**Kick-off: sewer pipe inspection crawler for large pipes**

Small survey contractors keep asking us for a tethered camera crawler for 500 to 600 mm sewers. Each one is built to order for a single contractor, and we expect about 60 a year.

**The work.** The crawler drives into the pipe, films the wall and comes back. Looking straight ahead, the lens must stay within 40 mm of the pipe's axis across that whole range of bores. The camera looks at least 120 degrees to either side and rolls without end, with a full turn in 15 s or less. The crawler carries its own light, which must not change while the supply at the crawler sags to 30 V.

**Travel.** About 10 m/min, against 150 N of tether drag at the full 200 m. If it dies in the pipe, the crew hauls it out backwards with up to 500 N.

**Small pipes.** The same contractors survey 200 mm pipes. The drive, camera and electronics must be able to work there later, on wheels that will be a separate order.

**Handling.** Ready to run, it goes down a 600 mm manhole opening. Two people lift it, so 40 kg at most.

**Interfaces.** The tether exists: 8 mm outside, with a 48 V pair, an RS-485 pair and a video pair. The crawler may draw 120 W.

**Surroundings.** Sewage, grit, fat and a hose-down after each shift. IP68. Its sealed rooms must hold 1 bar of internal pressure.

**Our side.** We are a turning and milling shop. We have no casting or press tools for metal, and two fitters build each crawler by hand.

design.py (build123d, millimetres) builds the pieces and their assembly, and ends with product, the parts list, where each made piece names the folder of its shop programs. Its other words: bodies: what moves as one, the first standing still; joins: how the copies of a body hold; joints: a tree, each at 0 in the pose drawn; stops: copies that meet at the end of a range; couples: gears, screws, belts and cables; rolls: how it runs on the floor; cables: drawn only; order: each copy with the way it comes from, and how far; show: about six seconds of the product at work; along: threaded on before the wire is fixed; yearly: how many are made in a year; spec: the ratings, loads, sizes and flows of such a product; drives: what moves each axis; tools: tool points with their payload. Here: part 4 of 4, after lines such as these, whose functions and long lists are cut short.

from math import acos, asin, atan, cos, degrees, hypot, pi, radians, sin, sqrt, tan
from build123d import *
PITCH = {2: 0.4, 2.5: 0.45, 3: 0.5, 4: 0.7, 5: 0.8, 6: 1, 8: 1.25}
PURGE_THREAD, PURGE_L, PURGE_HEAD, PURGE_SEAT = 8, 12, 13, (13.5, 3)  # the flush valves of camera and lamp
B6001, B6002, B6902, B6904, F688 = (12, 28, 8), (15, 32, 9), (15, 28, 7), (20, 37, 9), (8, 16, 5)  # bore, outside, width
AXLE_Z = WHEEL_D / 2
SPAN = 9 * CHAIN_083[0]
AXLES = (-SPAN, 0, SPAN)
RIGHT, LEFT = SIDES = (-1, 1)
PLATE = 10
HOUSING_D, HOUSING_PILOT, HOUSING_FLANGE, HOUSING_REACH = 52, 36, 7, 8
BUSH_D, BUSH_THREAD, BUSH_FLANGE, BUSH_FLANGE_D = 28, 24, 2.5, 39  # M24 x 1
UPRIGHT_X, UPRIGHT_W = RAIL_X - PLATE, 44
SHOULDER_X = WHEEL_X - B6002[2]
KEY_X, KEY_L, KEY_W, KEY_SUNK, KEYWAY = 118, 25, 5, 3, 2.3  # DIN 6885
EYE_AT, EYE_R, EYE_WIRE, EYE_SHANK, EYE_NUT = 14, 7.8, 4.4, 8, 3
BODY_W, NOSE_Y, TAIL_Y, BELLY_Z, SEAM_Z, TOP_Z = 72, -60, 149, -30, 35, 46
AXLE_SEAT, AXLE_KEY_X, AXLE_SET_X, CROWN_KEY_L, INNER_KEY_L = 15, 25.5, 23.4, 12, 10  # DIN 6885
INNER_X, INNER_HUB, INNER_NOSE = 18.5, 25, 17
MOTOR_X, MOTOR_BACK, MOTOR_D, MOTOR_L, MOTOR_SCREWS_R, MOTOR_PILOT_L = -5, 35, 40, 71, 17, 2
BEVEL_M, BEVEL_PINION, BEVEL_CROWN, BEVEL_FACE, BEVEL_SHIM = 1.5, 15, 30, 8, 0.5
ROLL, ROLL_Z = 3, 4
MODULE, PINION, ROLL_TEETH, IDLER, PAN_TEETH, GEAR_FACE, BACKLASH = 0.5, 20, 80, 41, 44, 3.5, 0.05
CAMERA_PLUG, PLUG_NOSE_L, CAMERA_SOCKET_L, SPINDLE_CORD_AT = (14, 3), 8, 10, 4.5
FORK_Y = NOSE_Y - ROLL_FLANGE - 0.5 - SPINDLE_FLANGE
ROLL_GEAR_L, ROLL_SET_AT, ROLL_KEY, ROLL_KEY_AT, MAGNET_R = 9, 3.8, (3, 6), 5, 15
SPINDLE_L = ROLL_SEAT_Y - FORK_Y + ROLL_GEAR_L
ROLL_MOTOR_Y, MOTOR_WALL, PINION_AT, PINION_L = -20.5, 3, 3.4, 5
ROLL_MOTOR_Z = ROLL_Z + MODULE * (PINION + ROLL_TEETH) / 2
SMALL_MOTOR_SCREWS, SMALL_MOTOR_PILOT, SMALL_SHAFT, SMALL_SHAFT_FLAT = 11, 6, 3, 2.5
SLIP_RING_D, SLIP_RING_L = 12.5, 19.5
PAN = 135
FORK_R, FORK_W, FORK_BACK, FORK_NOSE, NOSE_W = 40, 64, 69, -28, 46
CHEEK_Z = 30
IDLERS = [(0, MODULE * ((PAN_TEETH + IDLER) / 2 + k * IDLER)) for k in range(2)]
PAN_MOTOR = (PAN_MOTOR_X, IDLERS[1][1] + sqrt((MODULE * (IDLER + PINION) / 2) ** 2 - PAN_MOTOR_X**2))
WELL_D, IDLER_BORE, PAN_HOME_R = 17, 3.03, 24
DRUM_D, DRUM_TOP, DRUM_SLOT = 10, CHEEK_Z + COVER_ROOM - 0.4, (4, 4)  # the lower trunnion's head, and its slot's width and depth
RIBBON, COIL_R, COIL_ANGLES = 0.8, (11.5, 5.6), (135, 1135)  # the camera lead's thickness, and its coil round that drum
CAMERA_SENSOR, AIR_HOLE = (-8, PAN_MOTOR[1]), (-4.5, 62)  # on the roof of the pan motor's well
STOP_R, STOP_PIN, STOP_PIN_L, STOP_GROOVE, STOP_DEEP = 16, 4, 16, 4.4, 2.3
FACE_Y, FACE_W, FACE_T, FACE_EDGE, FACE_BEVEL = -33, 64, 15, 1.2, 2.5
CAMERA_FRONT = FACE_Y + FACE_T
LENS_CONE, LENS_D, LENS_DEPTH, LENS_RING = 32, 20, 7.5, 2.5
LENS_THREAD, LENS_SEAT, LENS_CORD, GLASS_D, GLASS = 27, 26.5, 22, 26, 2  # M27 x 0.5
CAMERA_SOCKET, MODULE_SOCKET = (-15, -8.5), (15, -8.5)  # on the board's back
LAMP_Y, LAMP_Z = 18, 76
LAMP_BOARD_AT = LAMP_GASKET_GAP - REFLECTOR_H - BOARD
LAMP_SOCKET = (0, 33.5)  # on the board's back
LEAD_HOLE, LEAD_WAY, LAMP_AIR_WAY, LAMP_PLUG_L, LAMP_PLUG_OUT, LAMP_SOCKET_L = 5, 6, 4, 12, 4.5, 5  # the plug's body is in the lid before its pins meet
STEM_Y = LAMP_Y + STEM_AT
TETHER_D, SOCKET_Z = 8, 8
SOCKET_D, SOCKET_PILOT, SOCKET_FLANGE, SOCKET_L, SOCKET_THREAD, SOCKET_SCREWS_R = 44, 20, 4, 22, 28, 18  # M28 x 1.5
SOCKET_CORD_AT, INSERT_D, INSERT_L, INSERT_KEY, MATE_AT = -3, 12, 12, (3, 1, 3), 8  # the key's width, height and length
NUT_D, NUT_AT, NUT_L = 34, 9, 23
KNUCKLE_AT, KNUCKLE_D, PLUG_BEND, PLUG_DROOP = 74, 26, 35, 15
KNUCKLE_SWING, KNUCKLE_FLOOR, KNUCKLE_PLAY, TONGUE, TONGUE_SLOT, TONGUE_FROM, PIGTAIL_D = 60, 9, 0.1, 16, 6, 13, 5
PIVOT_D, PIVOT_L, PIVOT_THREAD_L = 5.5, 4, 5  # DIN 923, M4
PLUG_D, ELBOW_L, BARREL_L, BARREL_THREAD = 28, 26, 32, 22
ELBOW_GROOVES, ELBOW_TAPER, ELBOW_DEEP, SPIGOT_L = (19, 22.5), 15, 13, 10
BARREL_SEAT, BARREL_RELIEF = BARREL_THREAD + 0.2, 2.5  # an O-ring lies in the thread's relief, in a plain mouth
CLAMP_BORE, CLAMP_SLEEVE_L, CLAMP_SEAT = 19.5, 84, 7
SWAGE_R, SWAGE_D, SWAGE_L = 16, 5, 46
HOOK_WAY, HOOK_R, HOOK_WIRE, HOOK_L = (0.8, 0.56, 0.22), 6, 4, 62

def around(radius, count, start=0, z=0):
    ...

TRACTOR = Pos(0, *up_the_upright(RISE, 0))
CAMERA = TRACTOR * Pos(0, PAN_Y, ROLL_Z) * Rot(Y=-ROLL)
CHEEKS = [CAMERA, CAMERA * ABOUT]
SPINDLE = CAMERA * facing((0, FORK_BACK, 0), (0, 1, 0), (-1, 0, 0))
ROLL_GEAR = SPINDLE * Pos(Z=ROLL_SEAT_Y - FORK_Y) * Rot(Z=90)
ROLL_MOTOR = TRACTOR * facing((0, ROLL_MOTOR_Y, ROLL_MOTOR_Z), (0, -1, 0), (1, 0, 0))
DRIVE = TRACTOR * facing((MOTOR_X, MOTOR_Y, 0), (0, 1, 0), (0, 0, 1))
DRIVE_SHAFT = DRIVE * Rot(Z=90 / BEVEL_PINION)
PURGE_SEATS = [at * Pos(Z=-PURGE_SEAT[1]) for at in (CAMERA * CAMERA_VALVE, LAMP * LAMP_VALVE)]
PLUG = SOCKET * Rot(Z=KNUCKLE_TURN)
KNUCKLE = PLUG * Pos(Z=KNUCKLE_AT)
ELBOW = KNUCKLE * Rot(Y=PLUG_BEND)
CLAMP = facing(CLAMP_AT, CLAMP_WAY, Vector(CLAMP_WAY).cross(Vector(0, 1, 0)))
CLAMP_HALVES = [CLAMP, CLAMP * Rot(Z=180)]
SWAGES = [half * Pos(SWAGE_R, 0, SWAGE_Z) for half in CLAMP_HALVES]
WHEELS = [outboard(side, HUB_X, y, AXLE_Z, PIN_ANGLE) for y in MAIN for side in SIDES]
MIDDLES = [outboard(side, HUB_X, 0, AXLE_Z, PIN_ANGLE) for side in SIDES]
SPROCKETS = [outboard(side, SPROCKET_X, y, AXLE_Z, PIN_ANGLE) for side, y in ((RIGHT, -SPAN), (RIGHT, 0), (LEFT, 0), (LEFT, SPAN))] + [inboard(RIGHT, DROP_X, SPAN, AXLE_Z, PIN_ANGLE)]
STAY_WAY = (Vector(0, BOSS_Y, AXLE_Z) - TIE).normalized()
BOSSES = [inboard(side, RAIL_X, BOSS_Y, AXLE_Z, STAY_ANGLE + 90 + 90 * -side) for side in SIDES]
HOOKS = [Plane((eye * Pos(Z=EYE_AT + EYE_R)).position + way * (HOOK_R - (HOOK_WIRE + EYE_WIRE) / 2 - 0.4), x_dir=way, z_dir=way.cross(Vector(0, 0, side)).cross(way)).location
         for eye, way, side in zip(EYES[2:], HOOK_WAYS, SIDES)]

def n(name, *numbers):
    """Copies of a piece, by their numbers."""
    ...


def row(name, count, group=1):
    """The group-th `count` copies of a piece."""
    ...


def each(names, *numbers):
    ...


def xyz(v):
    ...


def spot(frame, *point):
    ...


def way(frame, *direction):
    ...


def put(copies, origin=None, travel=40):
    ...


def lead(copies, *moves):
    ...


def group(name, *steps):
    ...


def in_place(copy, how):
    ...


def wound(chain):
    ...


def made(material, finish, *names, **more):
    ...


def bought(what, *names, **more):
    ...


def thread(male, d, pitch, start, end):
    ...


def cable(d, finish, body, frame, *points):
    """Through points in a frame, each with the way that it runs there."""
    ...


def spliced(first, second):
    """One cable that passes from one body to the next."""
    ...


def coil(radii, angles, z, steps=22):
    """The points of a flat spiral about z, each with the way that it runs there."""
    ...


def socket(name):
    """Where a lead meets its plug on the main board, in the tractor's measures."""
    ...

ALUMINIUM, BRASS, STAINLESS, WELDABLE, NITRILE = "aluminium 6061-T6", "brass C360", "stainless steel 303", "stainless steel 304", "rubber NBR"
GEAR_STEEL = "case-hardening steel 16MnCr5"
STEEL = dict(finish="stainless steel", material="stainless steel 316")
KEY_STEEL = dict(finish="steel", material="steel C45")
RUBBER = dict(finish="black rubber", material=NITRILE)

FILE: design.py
INSERT = dict(finish="black plastic", material="PBT-GF30")
SCREW = dict(finish="stainless steel")
HARDENED = dict(finish="stainless steel", material="stainless steel 420")
X, Y, Z, BACK_X, BACK_Y, BACK_Z = (1, 0, 0), (0, 1, 0), (0, 0, 1), (-1, 0, 0), (0, -1, 0), (0, 0, -1)
OUT = {1: BACK_X, 0: X}  # odd copies lie on the right, even ones on the left
IN = {1: X, 0: BACK_X}
CHEEK_UP = {1: way(CHEEKS[0]), 2: way(CHEEKS[1])}

pieces = {
    **made(ALUMINIUM, "aluminium", "Rail", "Bearing block", "Front upright", "Rear upright", "Upright head", "Upright cap", "Middle hub", "Motor bracket", "Roll bracket", "Fork", "Gear cover",
           "Wire cover", "Camera head", "Lamp housing", "Lamp bezel", "Gland sleeve", "Clamp half", "Deck"),
    **made(ALUMINIUM, "aluminium", "Bearing housing", threads=[thread(False, BUSH_THREAD, 1, (0, 0, -HOUSING_REACH), (0, 0, HOUSING_FLANGE - B6002[2]))]),
    **made(ALUMINIUM, "aluminium", "Faceplate", threads=[thread(False, LENS_THREAD, 0.5, (0, 0, FACE_T - (LENS_CONE - LENS_THREAD) / 2), (0, 0, FACE_T - LENS_DEPTH + 1))]),
    **made(STAINLESS, "stainless steel", "Lens ring", threads=[thread(True, LENS_THREAD, 0.5, (0, 0, 0), (0, 0, LENS_RING))]),
    **made(ALUMINIUM, "#e4dfd2 paint", "Lamp foot"),
    **made(STAINLESS, "stainless steel", "Pivot bush", threads=[thread(True, BUSH_THREAD, 1, (0, 0, PLATE + 1.5), (0, 0, SHOULDER_X - UPRIGHT_X - 0.5))]),
    **made(STAINLESS, "stainless steel", "Tie rod", "Guard post", "Stay boss", "Flat bar", "Front shaft", "Middle shaft", "Rear shaft", "Sprocket", "Hub adapter", "Camera stud", "Pan shaft", "Trunnion", "Plug neck"),
    **made("stainless steel 316", "stainless steel", "Tractor axle", "Roll spindle"),
    **made(WELDABLE, "stainless steel", "Cross sleeve", "Stay sleeve", "Stay"),
    **made("steel C45", "blackened steel", "Inner sprocket", "Rear inner sprocket"),
    **made(BRASS, "brass", "Wheel body", "Wheel cone", "Body", "Lid", "Seal carrier", "Roll housing", "Roll spacer", "Spindle spacer", "Roll gear", "Pinion", "Idler"),
    **made(STAINLESS, "stainless steel", "Socket shell", threads=[thread(True, SOCKET_THREAD, 1.5, (0, 0, SOCKET_FLANGE + 3), (0, 0, SOCKET_L))]),
    **made(BRASS, "nickel", "Plug nut", threads=[thread(False, SOCKET_THREAD, 1.5, (0, 0, 0), (0, 0, SOCKET_L - NUT_AT))]),
    **made(ALUMINIUM, "aluminium", "Plug elbow", threads=[thread(False, BARREL_THREAD, 1.5, (0, 0, ELBOW_L - BARREL_RELIEF), (0, 0, ELBOW_L - SPIGOT_L))]),
    **made(ALUMINIUM, "aluminium", "Plug barrel", threads=[thread(True, BARREL_THREAD, 1.5, (0, 0, -BARREL_RELIEF), (0, 0, -SPIGOT_L))]),
    **made(NITRILE, "black rubber", "Knobbly tyre", "Middle tyre", "Lamp gasket"),
    **made("silicone", "grey rubber", "Thermal pad", "Board pad"),  # a filled, heat-conducting grade
    **made("acrylic", "clear", "Lamp window", "Light pane"),
    **made("acetal (POM)", "#787a8c plastic", "Reflector mask"),
    **made("acetal (POM)", "white plastic", "Chain guide"),
    **made("acetal (POM)", "black plastic", "Side guard", "Drop guard"),
    **made("FR4", "green plastic", "Main board"),
    **made("FR4", "white plastic", "Camera board", "Lamp board"),

    **bought("ISO4762 M2x8", "Camera board screw", **SCREW), **bought("ISO4762 M2.5x6", "Cover screw", **SCREW), **bought("ISO4762 M3x6", "Lamp board screw", **SCREW),
    **bought("ISO4762 M3x8", "Lid screw", **SCREW), **bought("ISO4762 M3x10", "Cap screw", "Roll foot screw", **SCREW), **bought("ISO4762 M3x12", "Housing screw", "Stem screw", **SCREW),
    **bought("ISO4762 M3x5", "Main board screw", **SCREW), **bought("ISO4762 M4x12", "Motor foot screw", **SCREW), **bought("ISO4762 M4x45", "Motor wall screw", **SCREW),
    **bought("ISO4762 M4x16", "Post screw", "Side guard screw", "Drop guard screw", **SCREW),
    **bought("ISO4762 M4x10", "Foot screw", **SCREW), **bought("ISO4762 M6x14", "Lap screw", **SCREW), **bought("ISO4762 M5x16", "Boss screw", "Clamp screw", **SCREW),
    **bought("ISO4762 M6x16", "Rear tie screw", **SCREW), **bought("ISO4762 M6x20", "Front tie screw", **SCREW), **bought("ISO4762 M6x50", "Hub screw", **SCREW),
    **bought("ISO4762 M8x40", "Wheel screw", **SCREW), **bought("ISO10642 M2x6", "Camera motor screw", **SCREW), **bought("ISO10642 M6x20", "Middle screw", **SCREW),
    **bought("ISO10642 M3x8", "Carrier screw", "Roll housing screw", "Socket screw", "Deck screw", **SCREW),
    **bought("ISO10642 M3x12", "Block screw", "Bezel screw", **SCREW), **bought("ISO10642 M2x8", "Guide screw", **SCREW), **bought("ISO10642 M4x10", "Spindle screw", **SCREW),
    **bought("ISO7380 M3x16", "Motor screw", **SCREW), **bought("ISO4035 M6", "Eye nut", **SCREW), **bought("ISO4026 M3x3", "Key set screw", **SCREW),
    **bought("self-sealing pan screw M2.5 x 20", "Face screw", threads=[thread(True, 2.5, 0.45, (0, 0, 0), (0, 0, -20))], **STEEL),  # the O-ring under its head is left out
    **bought("cone-point set screw ISO 4027 M4 x 8", "Camera screw", threads=[thread(True, 4, 0.7, (0, 0, 8.2), (0, 0, 2))], **STEEL),
    **bought("shoulder screw DIN 923 M4 x 4", "Knuckle screw", threads=[thread(True, 4, 0.7, (0, 0, 0), (0, 0, -PIVOT_THREAD_L))], **STEEL),
    **bought("ISO4026 M3x4", "Roll set screw", **SCREW), **bought("ISO4026 M3x6", "Trunnion set screw", **SCREW), **bought("ISO4026 M5x6", "Stay set screw", **SCREW),
    **bought("ISO4026 M5x8", "Middle set screw", **SCREW),
    **bought("hardened dowel pin ISO 8734, 4 x 16", "Stop pin", **HARDENED), **bought("hardened dowel pin ISO 8734, 3 x 10", "Idler pin", **HARDENED),
    **bought("ISO2338 2x8", "Socket pin", **SCREW), **bought("ISO2338 3x10", "Bracket dowel", **SCREW), **bought("ISO2338 4x14", "Foot dowel", **SCREW),
    **bought("hardened dowel pin ISO 8734, 4 x 12", "Swage pin", **HARDENED),
    **bought("ISO2338 4x8", "Top sprocket pin", **SCREW), **bought("ISO2338 4x26", "Sprocket pin", **SCREW), **bought("ISO2338 6x16", "Drive pin", **SCREW),
    # The bearings are stainless and sealed on both sides (2RS)
    **bought("BEARING 6002", "Shaft bearing outer", "Shaft bearing inner", **SCREW), **bought("BEARING 6001", "Hub bearing outer", "Hub bearing inner", "Axle bearing outer", "Axle bearing inner", **SCREW),
    **bought("BEARING 6902", "Pinion bearing outer", "Pinion bearing inner", **SCREW), **bought("wrapped PTFE-lined bush 8 x 10 x 6", "Pinion bush", finish="bronze", material="phosphor bronze"),
    **bought("ball bearing 6904-2RS, 20 x 37 x 9", "Roll bearing outer", "Roll bearing inner", **HARDENED), **bought("flanged ball bearing F688-2RS, stainless", "Pan bearing outer", "Pan bearing inner", **STEEL),
    **bought("O-ring NBR 40 x 8", "Wheel ring", "Hub ring", **RUBBER), **bought("O-ring NBR 86 x 12", "Round tyre", finish="#3c3c40 rubber", material=NITRILE),
    **bought("ORING 31.5x1.5", "Carrier cord", **RUBBER), **bought("ORING 19.5x1.5", "Barrel cord", **RUBBER),
    **bought("ORING 39.5x1.5", "Roll housing cord", **RUBBER), **bought("ORING 10x1.5", "Spindle cord", **RUBBER), **bought("ORING 6.5x1", "Trunnion cord", **RUBBER),
    **bought("ORING 22x1.5", "Stem cord", "Lens cord", **RUBBER), **bought("ORING 17.5x1.5", "Socket cord", **RUBBER), **bought("ORING 15.5x1.5", "Plug cord", **RUBBER),
    **bought("quad ring NBR 12.42 x 1.78", "Axle seal", **RUBBER), **bought("quad ring NBR 21.95 x 1.78", "Roll seal", **RUBBER),  # drawn round, and at the size of their grooves
    **bought("quad ring NBR 7.65 x 1.78", "Pan seal", **RUBBER),  # drawn round
    **bought("O-ring NBR 140 x 2", "Lid cord", **RUBBER), **bought("O-ring NBR 61.5 x 1.5", "Cover cord", **RUBBER), **bought("O-ring NBR 60 x 1", "Face cord", **RUBBER),
    **bought("bonded sealing washer M6, 6.7 x 11 x 1", "Valve seal", **STEEL), **bought("bonded sealing washer M8, 8.7 x 13 x 1", "Purge valve seal", **STEEL),  # their NBR lips are left out
    **bought("re-enterable polyurethane potting resin", "Potting", finish="black plastic", material="resin"), **bought("polyurethane potting resin", "Neck potting", finish="black plastic", material="resin"),
    **bought("poured silicone gap filler, 3 W/m K", "Motor bed", finish="grey rubber", material="silicone"), **bought("polyamide wear strip 13 x 1.5", "Wear strip", finish="white plastic", material="PA6"),
    **bought("cable gland insert NBR for 8 mm cable", "Tether seal", **RUBBER), **bought("rubber hose 8 x 20.5, 84 long", "Clamp sleeve", **RUBBER),
    **bought("roller chain ISO 083, 28 links, hardened, zinc-nickel plated", "Side chain", finish="#6a6058 steel", material=GEAR_STEEL),
    **bought("roller chain ISO 083, 34 links, hardened, zinc-nickel plated", "Drop chain", finish="#6a6058 steel", material=GEAR_STEEL),
    **bought("roller chain ISO 06B-1, 36 links, closed with a rivet link", "Inner chain", finish="blackened steel", material="steel C45"),
    **bought("bevel gear module 1.5, 30 teeth, case-hardened, bore 15 with keyway", "Crown wheel", finish="blackened steel", material=GEAR_STEEL,
             threads=[thread(False, 3, 0.5, (INNER_HUB / 2, 0, AXLE_SET_X + MOTOR_X), (AXLE_SEAT / 2 + KEYWAY, 0, AXLE_SET_X + MOTOR_X))]),
    **bought("bevel gear module 1.5, 15 teeth, case-hardened, bore 8 with keyway, hub ground to 15", "Bevel pinion", finish="blackened steel", material=GEAR_STEEL),
    **bought("parallel key DIN 6885 AB 5 x 5 x 12", "Crown key", **KEY_STEEL), **bought("parallel key DIN 6885 AB 5 x 5 x 10", "Sprocket key", **KEY_STEEL),
    **bought("parallel key DIN 6885 AB 5 x 5 x 20", "Rear sprocket key", **KEY_STEEL),
    **bought("parallel key DIN 6885 A 3 x 3 x 16", "Motor key", **KEY_STEEL), **bought("parallel key DIN 6885 A 3 x 3 x 6", "Roll key", **KEY_STEEL),
    **bought("circlip DIN 471 20 x 1.2", "Spindle circlip", flexible=True, finish="blackened steel", material="spring steel"),
    **bought("parallel key DIN 6885 A 5 x 5 x 25", "Key", **STEEL), **bought("circlip DIN 471 12 x 1", "Circlip", flexible=True, finish="stainless steel", material="stainless spring steel 301"),
    **bought("shim ring DIN 988 15 x 21 x 1.5", "Wheel shim", **STEEL), **bought("shim ring DIN 988 15 x 21 x 0.5", "Pinion shim", **STEEL),
    **bought("eye bolt M6 x 12, stainless", "Eye bolt", threads=[thread(True, 6, 1, (0, 0, EYE_NUT + 1), (0, 0, -EYE_SHANK))], **STEEL),
    **bought("swage eye terminal for 2.5 mm wire rope and a 4 mm pin", "Swage eye", **STEEL),
    **bought("swage snap hook for 2.5 mm wire rope", "Lanyard hook", **STEEL),
    **bought("leak test valve M6 with cap", "Test valve", threads=[thread(True, 6, 1, (0, 0, 0), (0, 0, -7))], **STEEL),
    **bought("flush purge and leak test valve M8 with cap", "Purge valve", threads=[thread(True, PURGE_THREAD, PITCH[PURGE_THREAD], (0, 0, 0), (0, 0, -PURGE_L))], **STEEL),
    **bought("silica gel sachet 3 g", "Desiccant", finish="white fabric", material="fabric", grams=3), **bought("silica gel sachet 1 g", "Camera desiccant", finish="white fabric", material="fabric", grams=1),
    **bought("pressure sensor 4 bar absolute, 3.3 V, analogue, with lead", "Pressure sensor", finish="black plastic", material="PC", grams=0.3),
    **bought("brushless gear motor 24 V 70 W 4700 rpm with Hall sensors and thermistor, 40 mm planetary gearbox 86:1, 8 N m", "Drive motor", finish="black paint", material="steel C45", grams=530,
             threads=[thread(False, 3, 0.5, at.position, at.position - Vector(0, 0, 7)) for at in around(MOTOR_SCREWS_R, 4, 45)]),
    **bought("brushless gear motor 24 V 70 W 4700 rpm with Hall sensors and thermistor, 40 mm planetary gearbox 86:1, 8 N m", "Drive motor shaft", finish="steel", material="steel C45", grams=15),
    **bought("DC gear motor 16 mm 12 V 3 W 20 rpm 0.25 N m with encoder and slip clutch", "Camera motor", finish="steel", material="steel C45", grams=42,
             threads=[thread(False, 2, 0.4, (side * SMALL_MOTOR_SCREWS / 2, 0, 0), (side * SMALL_MOTOR_SCREWS / 2, 0, -4)) for side in SIDES]),
    **bought("DC gear motor 16 mm 12 V 3 W 20 rpm 0.25 N m with encoder and slip clutch", "Camera motor shaft", finish="steel", material="steel C45", grams=0.8),
    **bought("capsule slip ring 12.4 mm, 12 ways, 2 A", "Slip ring", finish="black plastic", material="PC", grams=8),
    **bought("capsule slip ring 12.4 mm, 12 ways, 2 A", "Slip ring stator", finish="black plastic", material="PC", grams=2),
    **bought("Hall sensor, 5 mm barrel, 3.3 V", "Home switch", finish="black plastic", material="PC", grams=1), **bought("MAGNET 3x2", "Home magnet"),
    **bought("colour camera module 12 V 1.5 W with remote focus", "Camera module", finish="#1c1c20 plastic", material="PC", grams=35),
    **bought("sapphire window 26 x 2", "Lens glass", finish="clear", material="glass", grams=4),
    **bought("LED reflector 23.5 mm, 25 degrees, with adhesive pad", "Reflector", finish="chrome", material="PC", grams=1),
    **bought("sealed contact insert 12 mm, 8 pins, 5 A, keyed", "Socket insert", grams=4, **INSERT), **bought("sealed contact insert 12 mm, 8 sockets, 5 A, keyed", "Plug insert", grams=4, **INSERT),
    **bought("sealed plug 12.5 mm, 12 pins, 2 A, with leads", "Camera plug", grams=3, **INSERT), **bought("sealed contact insert 12.5 mm, 12 sockets, 2 A", "Camera socket", grams=3, **INSERT),
    **bought("sealed plug 5 mm, 3 pins, 2 A, with lead", "Lamp plug", grams=1, **INSERT), **bought("sealed contact insert 5 mm, 3 sockets, 2 A, with lead", "Lamp socket", grams=1, **INSERT),
}

WHEEL_PIECES = "Key, Wheel body, Wheel ring, Round tyre, Drive pin, Wheel cone, Knobbly tyre, Wheel screw"
HUB_PIECES = "Hub adapter, Hub ring, Hub screw, Circlip, Axle bearing inner, Hub bearing inner"
LANYARDS = ("right lanyard", "left lanyard")
bodies = {
    "frame": n("Rail", 1, 2),
    "front axle": n("Front shaft") + each("Sprocket, Sprocket pin") + each(f"Shaft bearing inner, Wheel shim, {WHEEL_PIECES}", 1, 2),
    "middle axle": n("Middle shaft") + each("Sprocket, Sprocket pin", 2, 3) + each("Shaft bearing inner, Wheel shim", 3, 4) + each("Middle hub, Middle tyre, Middle screw, Middle set screw", 1, 2),
    "rear axle": n("Rear shaft") + each("Sprocket, Sprocket pin", 4, 5) + each("Shaft bearing inner, Wheel shim", 5, 6) + each(WHEEL_PIECES, 3, 4),
    "tractor front axle": each("Tractor axle, Inner sprocket, Sprocket key, Key set screw") + each(HUB_PIECES, 1, 2),
    "tractor rear axle": n("Tractor axle", 2) + each(HUB_PIECES, 3, 4) + each("Crown wheel, Crown key, Rear inner sprocket, Rear sprocket key") + n("Key set screw", 2, 3)
    + n("Sprocket", 6) + n("Top sprocket pin", 1, 2),
    "drive pinion": each("Drive motor shaft, Motor key, Bevel pinion, Pinion shim, Pinion bearing inner"),
    "roll pinion": each("Camera motor shaft, Pinion"),
    "fork": each("Fork, Roll spindle, Spindle spacer, Spindle cord, Slip ring, Camera socket, Camera plug, Spindle circlip, Roll key, Roll gear, Roll set screw, Home magnet")
    + each("Gear cover, Wire cover, Stop pin, Pressure sensor") + row("Cover screw", 16)
    + each("Camera motor, Home switch", 2) + each("Roll bearing inner, Camera stud, Spindle screw, Camera screw, Cover cord, Pan bearing outer, Pan seal, Idler pin", 1, 2) + n("Camera motor screw", 3, 4),
    "pan pinion": each("Camera motor shaft, Pinion", 2),
    "front idler": n("Idler", 1),
    "rear idler": n("Idler", 2),
    "head": each("Camera head, Pan shaft, Trunnion, Faceplate, Face cord, Lens cord, Lens glass, Lens ring, Camera board, Camera module") + row("Face screw", 4) + n("Home magnet", 2)
    + each("Purge valve, Purge valve seal, Camera desiccant") + each("Pan bearing inner, Trunnion cord, Trunnion set screw, Light pane, Camera board screw", 1, 2),
    "plug": each("Plug elbow, Plug barrel, Barrel cord, Tether seal, Gland sleeve, Potting"),
    **{name: n("Swage eye", k) for k, name in enumerate(LANYARDS, 1)},
}

# Every screw, set screw, eye bolt and pivot bush is set with medium threadlocker, which is not listed as a join
# The pressed seats of the bearings' inner rings are drawn at the bore's size; the tool offset brings them to k5
# A bearing is pressed by one ring, and the other slides; only the 6002 go in by both, under one flat sleeve. The pan bearings aren't pressed at all.
joins = [
    *[[f"Shaft bearing outer-{k}", f"Bearing housing-{k}", "press"] for k in range(1, 7)],
    *[[f"Shaft bearing inner-{k}", shaft, "press"] for k, shaft in enumerate(each("Front shaft, Middle shaft, Rear shaft", 1, 1), 1)],
    *[[f"{a}-{k}", f"{b}-{k}", "press"] for a, b in (("Hub bearing inner", "Hub adapter"), ("Drive pin", "Wheel body")) for k in range(1, 5)],
    *[[f"{tyre}-{k}", f"{rim}-{k}", "press"] for tyre, rim, count in (("Knobbly tyre", "Wheel cone", 4), ("Round tyre", "Wheel body", 4), ("Wheel ring", "Wheel body", 4),
                                                                     ("Hub ring", "Hub adapter", 4), ("Middle tyre", "Middle hub", 2)) for k in range(1, count + 1)],  # stretched on
    *[[f"Axle bearing inner-{k}", f"Tractor axle-{(k + 1) // 2}", "press"] for k in range(1, 5)],
    *[[f"Bracket dowel-{k}", "Body-1", "press"] for k in range(1, 4)],
    *[[f"Sprocket pin-{k}", f"Sprocket-{k}", "press"] for k in range(1, 6)],
    *[[f"{a}-{k}", b, "press"] for k in (1, 2) for a, b in (("Top sprocket pin", "Sprocket-6"), ("Roll bearing outer", "Roll housing-1"), ("Idler pin", "Fork-1"), ("Foot dowel", "Lid-1"))],
    *[[f"Pinion-{k}", f"Camera motor shaft-{k}", "glue"] for k in (1, 2)],  # retaining compound; the flat carries the torque
    *[[f"Pan bearing outer-{k}", "Fork-1", "glue"] for k in (1, 2)],  # retaining compound: a press would close so small a bearing
    ["Stop pin-1", "Fork-1", "glue"],  # retaining compound, which seals its hole too
    ["Socket pin-1", "Socket shell-1", "press"], ["Pinion bearing inner-1", "Bevel pinion-1", "press"], ["Pinion bush-1", "Motor bracket-1", "press"],
    *[[f"Stay-{k}", f"Stay sleeve-{k}", "weld"] for k in (1, 2)],  # TIG
    *[[f"Light pane-{k}", "Faceplate-1", "glue"] for k in (1, 2)],
    # Gasket, window and bezel are bedded in sealant: the thin bezel alone would not press the gasket between the screws, nor keep water from their holes.
    *[[a + "-1", b + "-1", "glue"] for a, b in (("Lamp housing", "Lamp gasket"), ("Lamp gasket", "Lamp window"), ("Lamp window", "Lamp bezel"))],
    ["Slip ring stator-1", "Roll bracket-1", "glue"],  # a bead of silicone, which peels off for service
    *[["Potting-1", copy, "glue"] for copy in each("Plug elbow, Plug barrel, Gland sleeve")],
    *[[copy, "Lamp board-1", "glue"] for copy in row("Reflector", 12)],
    *[[a + "-1", b + "-1", "glue"] for a, b in (("Slip ring", "Roll spindle"), ("Home magnet", "Roll gear"), ("Home switch", "Roll bracket"), ("Desiccant", "Body"), ("Wear strip", "Body"), ("Motor bed", "Body"))],
    ["Home magnet-2", "Camera head-1", "glue"], ["Home switch-2", "Fork-1", "glue"], ["Camera desiccant-1", "Camera head-1", "glue"], ["Pressure sensor-1", "Fork-1", "glue"],
    *[[a + "-1", b + "-1", "glue"] for a, b in (("Socket insert", "Socket shell"), ("Plug insert", "Plug neck"), ("Neck potting", "Plug neck"), ("Camera socket", "Roll spindle"), ("Camera plug", "Fork"),
                                                ("Lamp socket", "Lid"), ("Lamp plug", "Lamp foot"))],  # epoxy, which seals them; the small pairs are mated while it sets
    *[[f"Lanyard hook-{k}", f"Eye bolt-{k + 2}", "linked"] for k in (1, 2)],
    *[[f"Clamp half-{k}", "Clamp sleeve-1", "clamp"] for k in (1, 2)],
]


def hinge(name, on, moves, at, axis, **more):
    return {"name": name, "type": "hinge", "on": on, "moves": moves, "at": at, "axis": list(axis), **more}


# The outside chains run open and are oiled after each wash; only the surface unit starts them.
joints = [
    hinge("drive", "frame", "tractor rear axle", spot(TRACTOR, 0, SPAN, 0), X),
    hinge("drive pinion", "frame", "drive pinion", spot(DRIVE), Y),
    hinge("tractor front axle", "frame", "tractor front axle", spot(TRACTOR), X),
    *[hinge(name, "frame", name, [0, y, AXLE_Z], X) for name, y in zip(("front axle", "middle axle", "rear axle"), AXLES)],
    hinge("camera roll", "frame", "fork", spot(CAMERA), Y),
    hinge("roll pinion", "frame", "roll pinion", spot(ROLL_MOTOR), Y),
    hinge("camera pan", "fork", "head", spot(CAMERA), way(CAMERA), range=[-PAN, PAN]),
    *[hinge(name, "fork", name, spot(CAMERA, *at, CHEEK_Z), way(CAMERA)) for name, at in zip(("front idler", "rear idler", "pan pinion"), (*IDLERS, PAN_MOTOR))],
    hinge("knuckle", "frame", "plug", spot(KNUCKLE), way(KNUCKLE, *Y), range=[side * KNUCKLE_SWING - PLUG_BEND for side in SIDES], holds_by="load"),  # it follows the tether
    *[hinge(name, "frame", name, spot(at), way(at, *Y), slack=True) for name, at in zip(LANYARDS, SWAGES)],
]

couples = [
    {"follows": "drive pinion", "drive": "drive", "ratio": -BEVEL_CROWN / BEVEL_PINION, "between": ["Bevel pinion-1", "Crown wheel-1"]},
    {"follows": "tractor front axle", "drive": "drive", "between": each("Inner sprocket, Rear inner sprocket"), "belt": "Inner chain-1"},
    {"follows": "rear axle", "drive": "drive", "between": n("Sprocket", 5, 6), "belt": "Drop chain-1"},
    {"follows": "middle axle", "drive": "rear axle", "between": n("Sprocket", 3, 4), "belt": "Side chain-2"},
    {"follows": "front axle", "drive": "middle axle", "between": n("Sprocket", 1, 2), "belt": "Side chain-1"},
    {"follows": "roll pinion", "drive": "camera roll", "ratio": -ROLL_TEETH / PINION, "between": ["Pinion-1", "Roll gear-1"]},
    {"follows": "front idler", "drive": "camera pan", "ratio": -PAN_TEETH / IDLER, "between": ["Idler-1", "Pan shaft-1"]},
    {"follows": "rear idler", "drive": "front idler", "ratio": -1, "between": n("Idler", 2, 1)},
    {"follows": "pan pinion", "drive": "rear idler", "ratio": -IDLER / PINION, "between": ["Pinion-2", "Idler-2"]},
]

# Supply rails
#   48 V, 4 A fuse: from the surface unit by the tether, whose live side has the shrouded sockets; the stop button cuts this rail, and with it every drive.
#       Drive motor, wound for 24 V, 3.3 A rated, from three half bridges of 80 V transistors with 20 V gates, over a shunt, by the phase lead. A comparator ends each pulse at 3.1 A,
#       which is the gearbox's 8 N m and 15 N m at the axle; after a second on that limit the controller stops the drive.
#       The controller holds the motor to 4700 rpm, whether 48 V or 30 V reach the crawler.
#       Lamp, 13 W, by the lamp lead and the sealed socket in the lid. Its own 22 V converter keeps the light steady while 25 V or more come through the tether.
#   12 V, 1 A: 100 V step-down converter on the main board.
#       Roll motor, 0.3 A, from its bridge by the roll lead; pan motor, 0.3 A, from its bridge, and camera module with its lights, 0.2 A, by slip ring and camera plug; gate drivers and relay, 0.03 A.
#   3.3 V, 0.1 A: regulator on the main board.
#       Controller, RS-485, tilt sensor and a 4 bar pressure sensor; the drive's Hall sensors and thermistor by the Hall lead; roll encoder and home switch by the roll lead;
#       pan encoder, home switch and the camera's pressure sensor by slip ring and camera plug. The controller lowers the drive's current as its winding nears 120 C.
#   Video goes back from the module by camera board, camera plug, slip ring and main board to the tether's pair.
#   A relay lies in two of the drive's phases. It drops out without supply, and the controller drops it above 52 V, so that a crawler that is hauled back generates nothing into the board.
#       Its contacts carry the 3.1 A, but switch only after the bridge has stopped.
#   There are no brakes: the drive motor is shorted to hold, and without supply the tether holds the crawler; the camera is held by the drag of its gearboxes and seals.
#   A lead's crimped contacts pass the holes before its plug housing goes on. All leads are plugged in from above with the lid off; the lamp's has a loop that lies on the deck.
# The tether hangs slack between plug and clamp: it is longer than the lanyards can draw it, whichever way the pull comes.
WORLD, JACKET, WIRE, ROPE = Location(), "#8fb4c4 plastic", "black rubber", "stainless steel"
BIGHTS = [(((-23, 331, 131), (0.3, -1, 0)), ((-29, 223, 89), (-0.1, -0.9, -0.4))), (((-3, 323, 117), (0.3, -0.9, 0.1)), ((5, 273, 118), (0.1, -1, 0)))]  # of the lanyards, which are equally long
BARREL_END = ELBOW_L + BARREL_L
# The camera's lead is a high-flex ribbon of five cores, 4 wide, slit into single cores through the trunnion. Tied to the stop pin and bonded in the drum's slot, it stands on edge
# under the wire cover like a clock spring, with room for 250 degrees each way. A loop beside the module lets the face come out 80 mm.
COIL_Z = DRUM_SLOT[1] / 2 - DRUM_TOP
COIL = coil(COIL_R, COIL_ANGLES, COIL_Z)
cables = [
    spliced(cable(TETHER_D, JACKET, "plug", ELBOW, ((0, 0, ELBOW_L - SPIGOT_L), Z), ((0, 0, BARREL_END), Z)),
            cable(TETHER_D, JACKET, "frame", WORLD, ((-34, 288, 192), (0.5, 0.7, -0.4)), ((22, 347, 182), (0.2, 0.8, -0.5)), ((1, 379, 142), (-0.7, -0.1, -0.7)),
                  *[(spot(CLAMP, 0, 0, 2 + end * CLAMP_SLEEVE_L / 2), way(CLAMP, *BACK_Z)) for end in (1, -1)], ((-136, 436, 15), (-0.6, 0.7, -0.35)), ((-182, 477, TETHER_D / 2), (-0.75, 0.65, 0)))),
    *[spliced(cable(2.5, ROPE, name, eye, ((0, 0, SWAGE_L), Z)), cable(2.5, ROPE, "frame", WORLD, *bight, (spot(hook, HOOK_L - 1, 0, 0), way(hook, *BACK_X))))
      for name, eye, hook, bight in zip(LANYARDS, SWAGES, HOOKS, BIGHTS)],
    spliced(cable(PIGTAIL_D, WIRE, "frame", PLUG, ((0, 0, MATE_AT + INSERT_L), Z), ((0, 0, KNUCKLE_AT - TONGUE_FROM), Z)),
            cable(PIGTAIL_D, WIRE, "plug", ELBOW, ((0, 0, KNUCKLE_FLOOR + 1), Z), ((0, 0, ELBOW_L - SPIGOT_L), Z))),
    cable(3.5, WIRE, "frame", TRACTOR, ((0, TAIL_Y + MATE_AT - INSERT_L, SOCKET_Z), BACK_Y), ((0, 133, 19), Z), ((0, 133, 29), Z), (socket("tether"), (0, -1, 0.15))),
    cable(2.5, WIRE, "frame", TRACTOR, ((-14, 13, 17.8), (-0.3, 0, 1)), ((-17, 24, 30), Y), (socket("phases"), Y)),
    cable(2, WIRE, "frame", TRACTOR, ((-11, 16, 19), (-0.1, 0, 1)), ((-11, 26, 31), (0.2, 1, 0)), (socket("halls"), Y)),
    cable(2, WIRE, "frame", TRACTOR, ((3, ROLL_MOTOR_Y + 44, ROLL_MOTOR_Z + 2), Y), ((4.5, 41, 35.6), (0, 1, 0.15)), (socket("roll"), (-0.3, 1, 0.1))),

    cable(1.2, WIRE, "frame", TRACTOR, ((0, ROLL_MOTOR_Y - MOTOR_WALL + 8, ROLL_Z - MAGNET_R), Y), ((-6, -10.5, -8), (-0.7, 0, 0.7)), ((-11, -11, 6), Z), ((-10, -5, 28), (0, 0.6, 0.8)),
          ((-9.5, 20, 33.6), Y), ((-5, 41, 35.6), (0.3, 1, 0.15)), (socket("roll"), (0.3, 1, 0.1))),
    cable(2.5, WIRE, "frame", TRACTOR, ((0, FORK_Y + SPINDLE_L + 4.1, ROLL_Z), Y), ((-6, -11, 12), (-0.6, 0.2, 0.8)), ((-14, -5, 27), (-0.1, 0.7, 0.7)), ((-13, 16, 33.2), Y), ((0, 30, 33), (1, 0.6, 0)),
          (socket("camera"), Y)),
    cable(2, WIRE, "frame", TRACTOR, ((0, STEM_Y, TOP_Z - LAMP_PLUG_OUT - LAMP_SOCKET_L), BACK_Z), ((7, 33, 30), (0.8, -0.6, 0)), ((11.5, 18, 28.7), BACK_Y), ((11.5, -12, 28.7), BACK_Y), ((18, -18.5, 28.7), X),
          ((24.5, -12, 28.7), Y), ((24, 22, 28.7), Y), ((18, 41, 35.6), (-0.4, 1, 0.3)), (socket("lamp"), (-0.5, 1, 0.1))),
    cable(2, WIRE, "frame", TRACTOR, ((0, STEM_Y, TOP_Z - LAMP_PLUG_OUT + LAMP_PLUG_L), Z), ((0, STEM_Y, LAMP_Z + 20), Z), ((0, LAMP_Y - LAMP_BOARD_AT + 2.2, LAMP_Z + LAMP_SOCKET[1] - 2), Z)),
    cable(2.5, WIRE, "fork", SPINDLE, ((0, 0, PLUG_NOSE_L + CAMERA_SOCKET_L), Z), ((0, 0, SPINDLE_L - SLIP_RING_L), Z)),
    spliced(cable(RIBBON, WIRE, "fork", CAMERA, ((-3.4, FORK_BACK - CAMERA_PLUG[1], 0), (-0.3, -1, 0)), ((-8, 56, -10), BACK_Z), ((-8, 56, -26), BACK_Z), ((-7, 48, COIL_Z), BACK_Y),
                  ((-3.6, 26, COIL_Z), (0.15, -1, 0)), ((-2.6, STOP_R, COIL_Z), (-0.15, -1, 0)), *COIL[:-2]),
            cable(RIBBON, WIRE, "head", CAMERA, *COIL[-2:], ((-1, 3, COIL_Z), (-0.25, -1, 0)), ((0, -0.5, -29.5), Z), ((1.2, 0, -16.5), Z), ((-3, 0, -13.2), BACK_X), ((-12, 0.5, -13), BACK_X),
                  ((-18, 7, -11), Y), ((-18, 17, -11), Y), ((-18, 25.5, 0), Z), ((-18, 17, 11), BACK_Y), ((-18, 3, 10), (0, -1, -0.3)), ((-16, -7, -2), (0.1, -0.5, -1)),
                  ((CAMERA_SOCKET[0], CAMERA_FRONT - 1, CAMERA_SOCKET[1]), BACK_Y))),
    cable(1.2, WIRE, "fork", CAMERA, ((-2, FORK_BACK - CAMERA_PLUG[1], 3.2), (-0.3, -1, 0.1)), ((*CAMERA_SENSOR, 14), Z), ((*CAMERA_SENSOR, CHEEK_Z - MOTOR_WALL - 3), Z)),
    cable(2, WIRE, "fork", CAMERA, ((-2.6, FORK_BACK - CAMERA_PLUG[1], -2.4), (-0.3, -1, -0.2)), ((-5.8, 59, -11), BACK_Z), ((-5.8, 58, -19), BACK_Z), ((-1, 57, -25), X),
          ((*PAN_MOTOR, CHEEK_Z - MOTOR_WALL - 44), Z)),
    cable(1.2, WIRE, "fork", CAMERA, ((-3.4, FORK_BACK - CAMERA_PLUG[1], 2), (-0.3, -1, 0)), ((-10, 54, -10), BACK_Z), ((-8, 53, -27), BACK_Z), ((-3, 44, -34), (0.2, -1, 0)), ((0, PAN_HOME_R + 4, -34.8), BACK_Y),
          ((0, PAN_HOME_R, -CHEEK_Z - 1), Z)),
    cable(2, WIRE, "head", CAMERA, ((MODULE_SOCKET[0], CAMERA_FRONT - 1, MODULE_SOCKET[1]), Y), ((10.5, 3.1, -8), Y)),
]


def side_frame(k):
    out, inward = OUT[k % 2], IN[k % 2]
    steps = [put(n("Rail", k)), put(n("Bearing housing", k, k + 2, k + 4), out, 20), put([s for h in (k, k + 2, k + 4) for s in row("Housing screw", 3, h)], out, 20),
             put(n("Bearing block", k), inward, 15), put(row("Block screw", 3, k), inward, 20), put(each("Front upright, Rear upright", k), inward, 15), put(n("Pivot bush", k, k + 2), inward, 25),
             put(row("Guard post", 2, k), inward, 15), put(row("Post screw", 2, k), out, 25),
             *[put(n("Drop guard", 1, 2), inward, 20), put(row("Drop guard screw", 4), inward, 30)] * (k == 1),
             *[step for eye, end in ((k, BACK_Y), (k + 2, Y)) for step in (group(f"eye {eye}", put(n("Eye nut", eye)), put(n("Eye bolt", eye), end, 15)), put([f"@eye {eye}"], end, 15))]]
    return group(f"side {k}", *steps)


def geared_shaft(name, shaft, *sprockets):
    steps = [put([shaft])]
    for k, side in sprockets:
        steps += [put(n("Sprocket", k), side, 120), put(n("Sprocket pin", k), way(SPROCKETS[k - 1], *X), 30)]
    return group(name, *steps)


def wheel(k):
    out = OUT[k % 2]
    return [put(n("Key", k), way(WHEELS[k - 1], *X), 10),
            group(f"wheel {k}", put(n("Wheel body", k)), put(n("Wheel ring", k), IN[k % 2], 15), put(n("Round tyre", k), out, 35), put(n("Drive pin", k), out, 15)), put([f"@wheel {k}"], out, 60),
            group(f"cone {k}", put(n("Wheel cone", k)), put(n("Knobbly tyre", k), IN[k % 2], 30)), put([f"@cone {k}"], out, 20), put(n("Wheel screw", k), out, 65)]


def middle_wheel(k):
    out = OUT[k % 2]
    return [group(f"middle wheel {k}", put(n("Middle hub", k)), put(n("Middle tyre", k), out, 40), put(n("Middle set screw", k), way(MIDDLES[k - 1], *X), 15)),
            put([f"@middle wheel {k}"], out, 45), put(n("Middle screw", k), out, 25)]


def seal_carrier(k):
    out, inward = OUT[k % 2], IN[k % 2]
    return [group(f"carrier {k}", put(n("Seal carrier", k)), put(row("Axle seal", 2, k), out, 15), put(n("Carrier cord", k), inward, 10)),
            put([f"@carrier {k}"], out, 45), put(row("Carrier screw", 3, k), out, 15)]


def tractor_axle(k, keys, set_screws):
    """The second bearing is pressed on through the body's wall, with the axle's far end backed."""
    bearing = "Axle bearing outer, Axle bearing inner"
    return [group(f"axle {k}", put(n("Tractor axle", k)), put(keys, Z, 10), put(each(bearing, 2 * k), X, 45)), put([f"@axle {k}"], X, 110),
            put(each(bearing, 2 * k - 1), BACK_X, 45), *seal_carrier(2 * k - 1), *seal_carrier(2 * k), put(n("Key set screw", *set_screws), Z, 50)]


def hub(k):
    out = OUT[k % 2]
    sprocket_steps = [put(n("Sprocket", 6), out, 50), put(n("Top sprocket pin", 1), BACK_Z, 15), put(n("Top sprocket pin", 2), Z, 15)] * (k == 3)
    return [group(f"hub {k}", put(n("Hub adapter", k)), put(n("Hub ring", k), IN[k % 2], 15), *sprocket_steps, put(each("Hub bearing outer, Hub bearing inner", k), out, 20)),
            put([f"@hub {k}"], out, 30), put(n("Hub screw", k), out, 65)]


def upright_head(k):
    out = OUT[k % 2]
    return [put(n("Upright head", k), out, 35), put(row("Lap screw", 2, k), out, 20), put(n("Upright cap", k), out, 30), put(row("Cap screw", 3, k), out, 15), put(n("Circlip", k), out, 15)]


def stay_unit(k):
    return group(f"stay {k}", put(n("Stay sleeve", k)), put(n("Stay", k), xyz(STAY_WAY), 10), put(n("Stay boss", k), xyz(STAY_WAY), 25), put(n("Stay set screw", k), way(BOSSES[k - 1], *Y), 10))


def purge_valve(k):
    out = way(PURGE_SEATS[k - 1])
    return [put(n("Purge valve seal", k), out, 6), put(n("Purge valve", k), out, 18)]


camera = group(
    "camera", put(n("Fork")),
    *[step for k, up in CHEEK_UP.items() for step in (put(n("Pan seal", k), up, 12), put(each("Pan bearing outer, Pan bearing inner", k), up, 10))],
    put(n("Idler pin", 1, 2), CHEEK_UP[1], 10), put(n("Home switch", 2), CHEEK_UP[2], 12), put(n("Pressure sensor"), CHEEK_UP[2], 65),
    group("camera plug", put(n("Camera plug")), put(n("Spindle cord"), Y, 10)), put(["@camera plug"], Y, 10),  # its leads are laid while the covers and the face are off
    put(each("Camera motor, Camera motor shaft", 2), CHEEK_UP[2], 70), put(n("Camera motor screw", 3, 4), CHEEK_UP[1], 10), put(n("Pinion", 2), CHEEK_UP[1], 10),
    group("head", put(n("Camera head")), put(n("Home magnet", 2), CHEEK_UP[2], 8), *purge_valve(1)), put(["@head"], BACK_Y, 70),
    group("pan shaft", put(n("Pan shaft")), put(n("Trunnion cord", 1), CHEEK_UP[2], 10)), put(["@pan shaft"], CHEEK_UP[1], 25),
    group("trunnion", put(n("Trunnion")), put(n("Trunnion cord", 2), CHEEK_UP[1], 10)), put(["@trunnion"], CHEEK_UP[2], 25),
    put(n("Trunnion set screw", 1, 2), BACK_Y, 30), put(n("Stop pin"), CHEEK_UP[2], 15), put(n("Idler", 1), CHEEK_UP[1], 10), put(n("Idler", 2), CHEEK_UP[1], 10),
    *[step for (k, up), cover in zip(CHEEK_UP.items(), ("Gear cover", "Wire cover"))
      for step in (group(f"cover {k}", put(n(cover)), put(n("Cover cord", k), CHEEK_UP[3 - k], 8)), put([f"@cover {k}"], up, 15), put(row("Cover screw", 8, k), up, 15))],
    group("face", put(n("Faceplate")), put(n("Lens cord"), BACK_Y, 12), put(n("Lens glass"), BACK_Y, 12), put(n("Lens ring"), BACK_Y, 12), put(n("Light pane", 1, 2), BACK_Y, 10),
          put(n("Camera board"), Y, 10), put(n("Camera module"), Y, 15), put(n("Camera board screw", 1, 2), Y, 50), put(n("Face cord"), Y, 50)),
    put(n("Camera desiccant"), BACK_Y, 40), put(["@face"], BACK_Y, 60), put(row("Face screw", 4), BACK_Y, 25))

spindle = group(
    "spindle", put(n("Roll spindle")), put(n("Camera stud", 1, 2), BACK_Y, 10), put(n("Spindle screw", 1, 2), Y, 50), put(each("Slip ring, Slip ring stator"), Y, 25), put(n("Camera socket"), BACK_Y, 25))

lamp = group(
    "lamp", put(n("Lamp housing")), put(n("Thermal pad"), BACK_Y, 20), put(n("Lamp board"), BACK_Y, 20), put(row("Lamp board screw", 4), BACK_Y, 25), put(n("Reflector mask"), BACK_Y, 10), put(row("Reflector", 12), BACK_Y, 20),
    put(n("Lamp gasket"), BACK_Y, 10), put(n("Lamp window"), BACK_Y, 10), put(n("Lamp bezel"), BACK_Y, 10), put(row("Bezel screw", 8), BACK_Y, 15),
    group("foot", put(n("Lamp foot")), put(n("Stem cord", 1), BACK_Z, 10), put(n("Stem cord", 2), Z, 10)), put(["@foot"], BACK_Z, 10), put(row("Stem screw", 4), BACK_Z, 25),
    put(n("Lamp plug"), BACK_Z, 15), *purge_valve(2))

lid = group("lid", put(n("Lid")), put(n("Foot dowel", 1, 2), Z, 10), put(n("Lamp socket"), BACK_Z, 12))

drive_unit = group(
    "drive unit", put(n("Motor bracket")), put(n("Pinion bush"), Y, 12),
    group("bevel pinion", put(n("Bevel pinion")), put(n("Pinion shim"), BACK_Y, 12), put(each("Pinion bearing outer, Pinion bearing inner"), BACK_Y, 12)), put(["@bevel pinion"], BACK_Y, 25),
    group("drive motor", put(each("Drive motor, Drive motor shaft")), put(n("Motor key"), way(DRIVE_SHAFT, *X), 8)), put(["@drive motor"], BACK_Y, 35), put(row("Motor screw", 4), Y, 40),
    put(n("Chain guide"), Z, 20), put(n("Guide screw", 1, 2), Z, 20))

tractor = group(
    "tractor", put(n("Body")), put(row("Bracket dowel", 3), Z, 70), put(n("Wear strip"), Z, 70), put(n("Crown wheel"), Z, 65),
    drive_unit, {**put(["@drive unit"], Z, 65), "aside": {"Crown wheel-1": [-4, 0, 0]}}, put(each("Motor wall screw, Motor foot screw"), Z, 70), in_place("Motor bed-1", "poured"),
    group("roll housing", put(n("Roll housing")), put(n("Roll seal", 1, 2), BACK_Y, 12), put(n("Roll housing cord"), Y, 25),
          put(each("Roll bearing outer, Roll bearing inner", 2), Y, 20), put(each("Roll spacer, Spindle spacer"), Y, 20), put(each("Roll bearing outer, Roll bearing inner", 1), Y, 20)),
    put(["@roll housing"], BACK_Y, 30), put(row("Roll housing screw", 4), BACK_Y, 15),
    spindle, put(["@spindle"], BACK_Y, 50), lead(n("Spindle circlip"), (0, 14, 0), (0, 0, 60)), put(n("Roll key"), way(ROLL_GEAR, *X), 30),
    group("roll gear", put(n("Roll gear")), put(n("Home magnet"), Y, 8)), lead(["@roll gear"], (0, 14, 0), (0, 0, 60)), put(n("Roll set screw"), way(ROLL_GEAR, *X), 30),
    group("roll unit", put(n("Roll bracket")), put(each("Camera motor, Camera motor shaft"), Y, 15), put(n("Camera motor screw", 1, 2), BACK_Y, 12), put(n("Pinion"), BACK_Y, 10), put(n("Home switch"), Y, 15)),
    lead(["@roll unit"], (0, 6, 0), (0, 0, 65)), put(n("Roll foot screw", 1, 2), Z, 70),
    put(n("Inner sprocket"), Z, 60), *tractor_axle(1, ["Sprocket key-1"], (1,)),
    put(n("Rear inner sprocket"), Z, 60), wound("Inner chain-1"),  # riveted above the rim, while the rear sprocket is still loose
    *tractor_axle(2, ["Crown key-1", "Rear sprocket key-1"], (2, 3)), put(n("Desiccant"), Z, 30),
    group("socket", put(n("Socket shell")), put(n("Socket cord"), BACK_Y, 10), put(n("Socket pin"), Y, 8), put(n("Socket insert"), Y, 35)), put(["@socket"], Y, 15), put(row("Socket screw", 4), Y, 30),
    put(n("Valve seal"), Y, 5), put(n("Test valve"), Y, 12),
    put(n("Deck"), Z, 20), put(row("Deck screw", 3), Z, 20), put(n("Board pad"), Z, 15), put(n("Main board"), Z, 15), put(row("Main board screw", 4), Z, 15),
    put(n("Lid cord"), Z, 10), lid, put(["@lid"], Z, 20), put(row("Lid screw", 8), Z, 14), lamp, put(["@lamp"], Z, 15), put(row("Foot screw", 4), Z, 15),
    camera, put(["@camera"], BACK_Y, 25), put(n("Camera screw", 1, 2), CHEEK_UP[2], 35), *[step for k in range(1, 5) for step in hub(k)])

tether_end = group(
    "tether end", put(n("Plug elbow")),
    group("barrel", put(n("Plug barrel")), put(n("Barrel cord"), way(ELBOW, *BACK_Z), 15), put(n("Tether seal"), way(ELBOW, *BACK_Z), 45), put(n("Gland sleeve"), way(ELBOW, *BACK_Z), 35)),
    put(["@barrel"], way(ELBOW), 15), in_place("Potting-1", "poured"))

plug = group(
    "plug", put(n("Plug neck")), put(n("Plug cord"), BACK_Y, 12), put(n("Plug nut"), Y, 80),
    tether_end, put(["@tether end"], way(ELBOW), 30), *[put(n("Knuckle screw", k), way(KNUCKLE, 0, side, 0), 15) for k, side in enumerate(SIDES, 1)],
    in_place("Neck potting-1", "poured"), put(n("Plug insert"), BACK_Y, 20))

clamp = group(
    "clamp", put(n("Clamp half", 1)), put(n("Clamp sleeve"), way(CLAMP, *BACK_Y), 25), put(n("Swage pin", 1, 2), way(CLAMP, *BACK_Y), 15), put(n("Swage eye", 1, 2), way(CLAMP, *BACK_Y), 15),
    put(n("Clamp half", 2), way(CLAMP, *BACK_Y), 25), *[put(n("Clamp screw", k), way(at, *Y), 35) for k, at in enumerate(CLAMP_HALVES, 1)])

order = [
    side_frame(1), put(["@side 1"]),
    geared_shaft("front shaft", "Front shaft-1", (1, BACK_X)), geared_shaft("middle shaft", "Middle shaft-1", (2, BACK_X), (3, X)), geared_shaft("rear shaft", "Rear shaft-1", (4, X), (5, BACK_X)),
    *[put([f"@{name} shaft"], X, 90) for name in ("front", "middle", "rear")],
    group("ties", put(n("Flat bar")), put(n("Tie rod", 1, 2), X, 100), *[step for k in (1, 2) for step in (put(n("Cross sleeve", k), OUT[k % 2], 60), stay_unit(k), put([f"@stay {k}"], OUT[k % 2], 60))]),
    put(["@ties"], X, 30), put(each("Front tie screw, Rear tie screw, Boss screw", 1), BACK_X, 25),
    side_frame(2), put(["@side 2"], X, 90), put(each("Front tie screw, Rear tie screw, Boss screw", 2), X, 25),
    *[put(each("Shaft bearing outer, Shaft bearing inner", k), OUT[k % 2], 65) for k in range(1, 7)],
    *[put(n("Wheel shim", k, k + 2, k + 4), OUT[k % 2], 55) for k in (1, 2)],     *[step for k in (1, 2) for step in (put(n("Side guard", k), IN[k % 2], 30), put(row("Side guard screw", 2, k), IN[k % 2], 35))],
    wound("Side chain-1"), wound("Side chain-2"),
    tractor, put(["@tractor"], Z, 60), *[step for k in range(1, 5) for step in upright_head(k)], wound("Drop chain-1"),
    *[step for k in (1, 2) for step in middle_wheel(k)], *[step for k in range(1, 5) for step in wheel(k)],
    plug, put(["@plug"], Y, 25), clamp, put(["@clamp"], Z, 50),
    *[lead(n("Lanyard hook", k), way(at, -4, 4, 0), way(at, 10, 10, 0)) for k, at in enumerate(HOOKS, 1)],
]

product = {
    "name": "Sewer inspection crawler",
    "yearly": 60,
    "pieces": pieces,
    "bodies": bodies,
    "joins": joins,
    "joints": joints,
    "couples": couples,
    "stops": [{"joint": "camera pan", "at": side * PAN, "between": ["Camera head-1", "Stop pin-1"]} for side in SIDES]
    + [{"joint": "knuckle", "at": side * KNUCKLE_SWING - PLUG_BEND, "between": ["Plug elbow-1", "Plug neck-1"]} for side in SIDES],
    "rolls": {"along": [0, -1, 0], "wheels": [[axle, tyre] for axle, tyre in zip(("front axle", "front axle", "rear axle", "rear axle"), row("Knobbly tyre", 4))], "driven_by": "rear axle"},
    "drives": [
        {"joint": "drive", "by": ["Drive motor-1", "Drive motor shaft-1"], "rated": 11, "peak": 15, "speed": 164},
        {"joint": "camera roll", "by": ["Camera motor-1", "Camera motor shaft-1"], "rated": 0.9, "peak": 1.2, "speed": 30},
        {"joint": "camera pan", "by": ["Camera motor-2", "Camera motor shaft-2"], "rated": 0.45, "peak": 0.6, "speed": 50},
    ],
    "tools": [{"on": "Faceplate-1", "at": spot(CAMERA, 0, FACE_Y, 0), "payload_kg": 0}],  # the lens: it carries nothing but itself
    "cables": cables,
    "order": order,
    "show": [{"light": True, "seconds": 0.4}, {"move": {"drive": 270}, "seconds": 1.6}, {"move": {"camera pan": 90}, "seconds": 1}, {"move": {"camera roll": 360}, "seconds": 2, "steady": True},
             {"move": {"camera pan": -70}, "seconds": 1}, {"move": {"drive": 0, "camera pan": 0}, "seconds": 1.4}],
    "spec": {"grams": 30000, "volts": 48, "watts": 120, "ip": 68,
             "loads": [{"joint": "drive", "newton_metres": 11}, {"in": "Body-1", "bar": 1}, {"in": "Camera head-1", "bar": 1}, *[{"on": eye, "newtons": 250, "way": [0, 1, 0]} for eye in n("Eye bolt", 3, 4)]]},
}
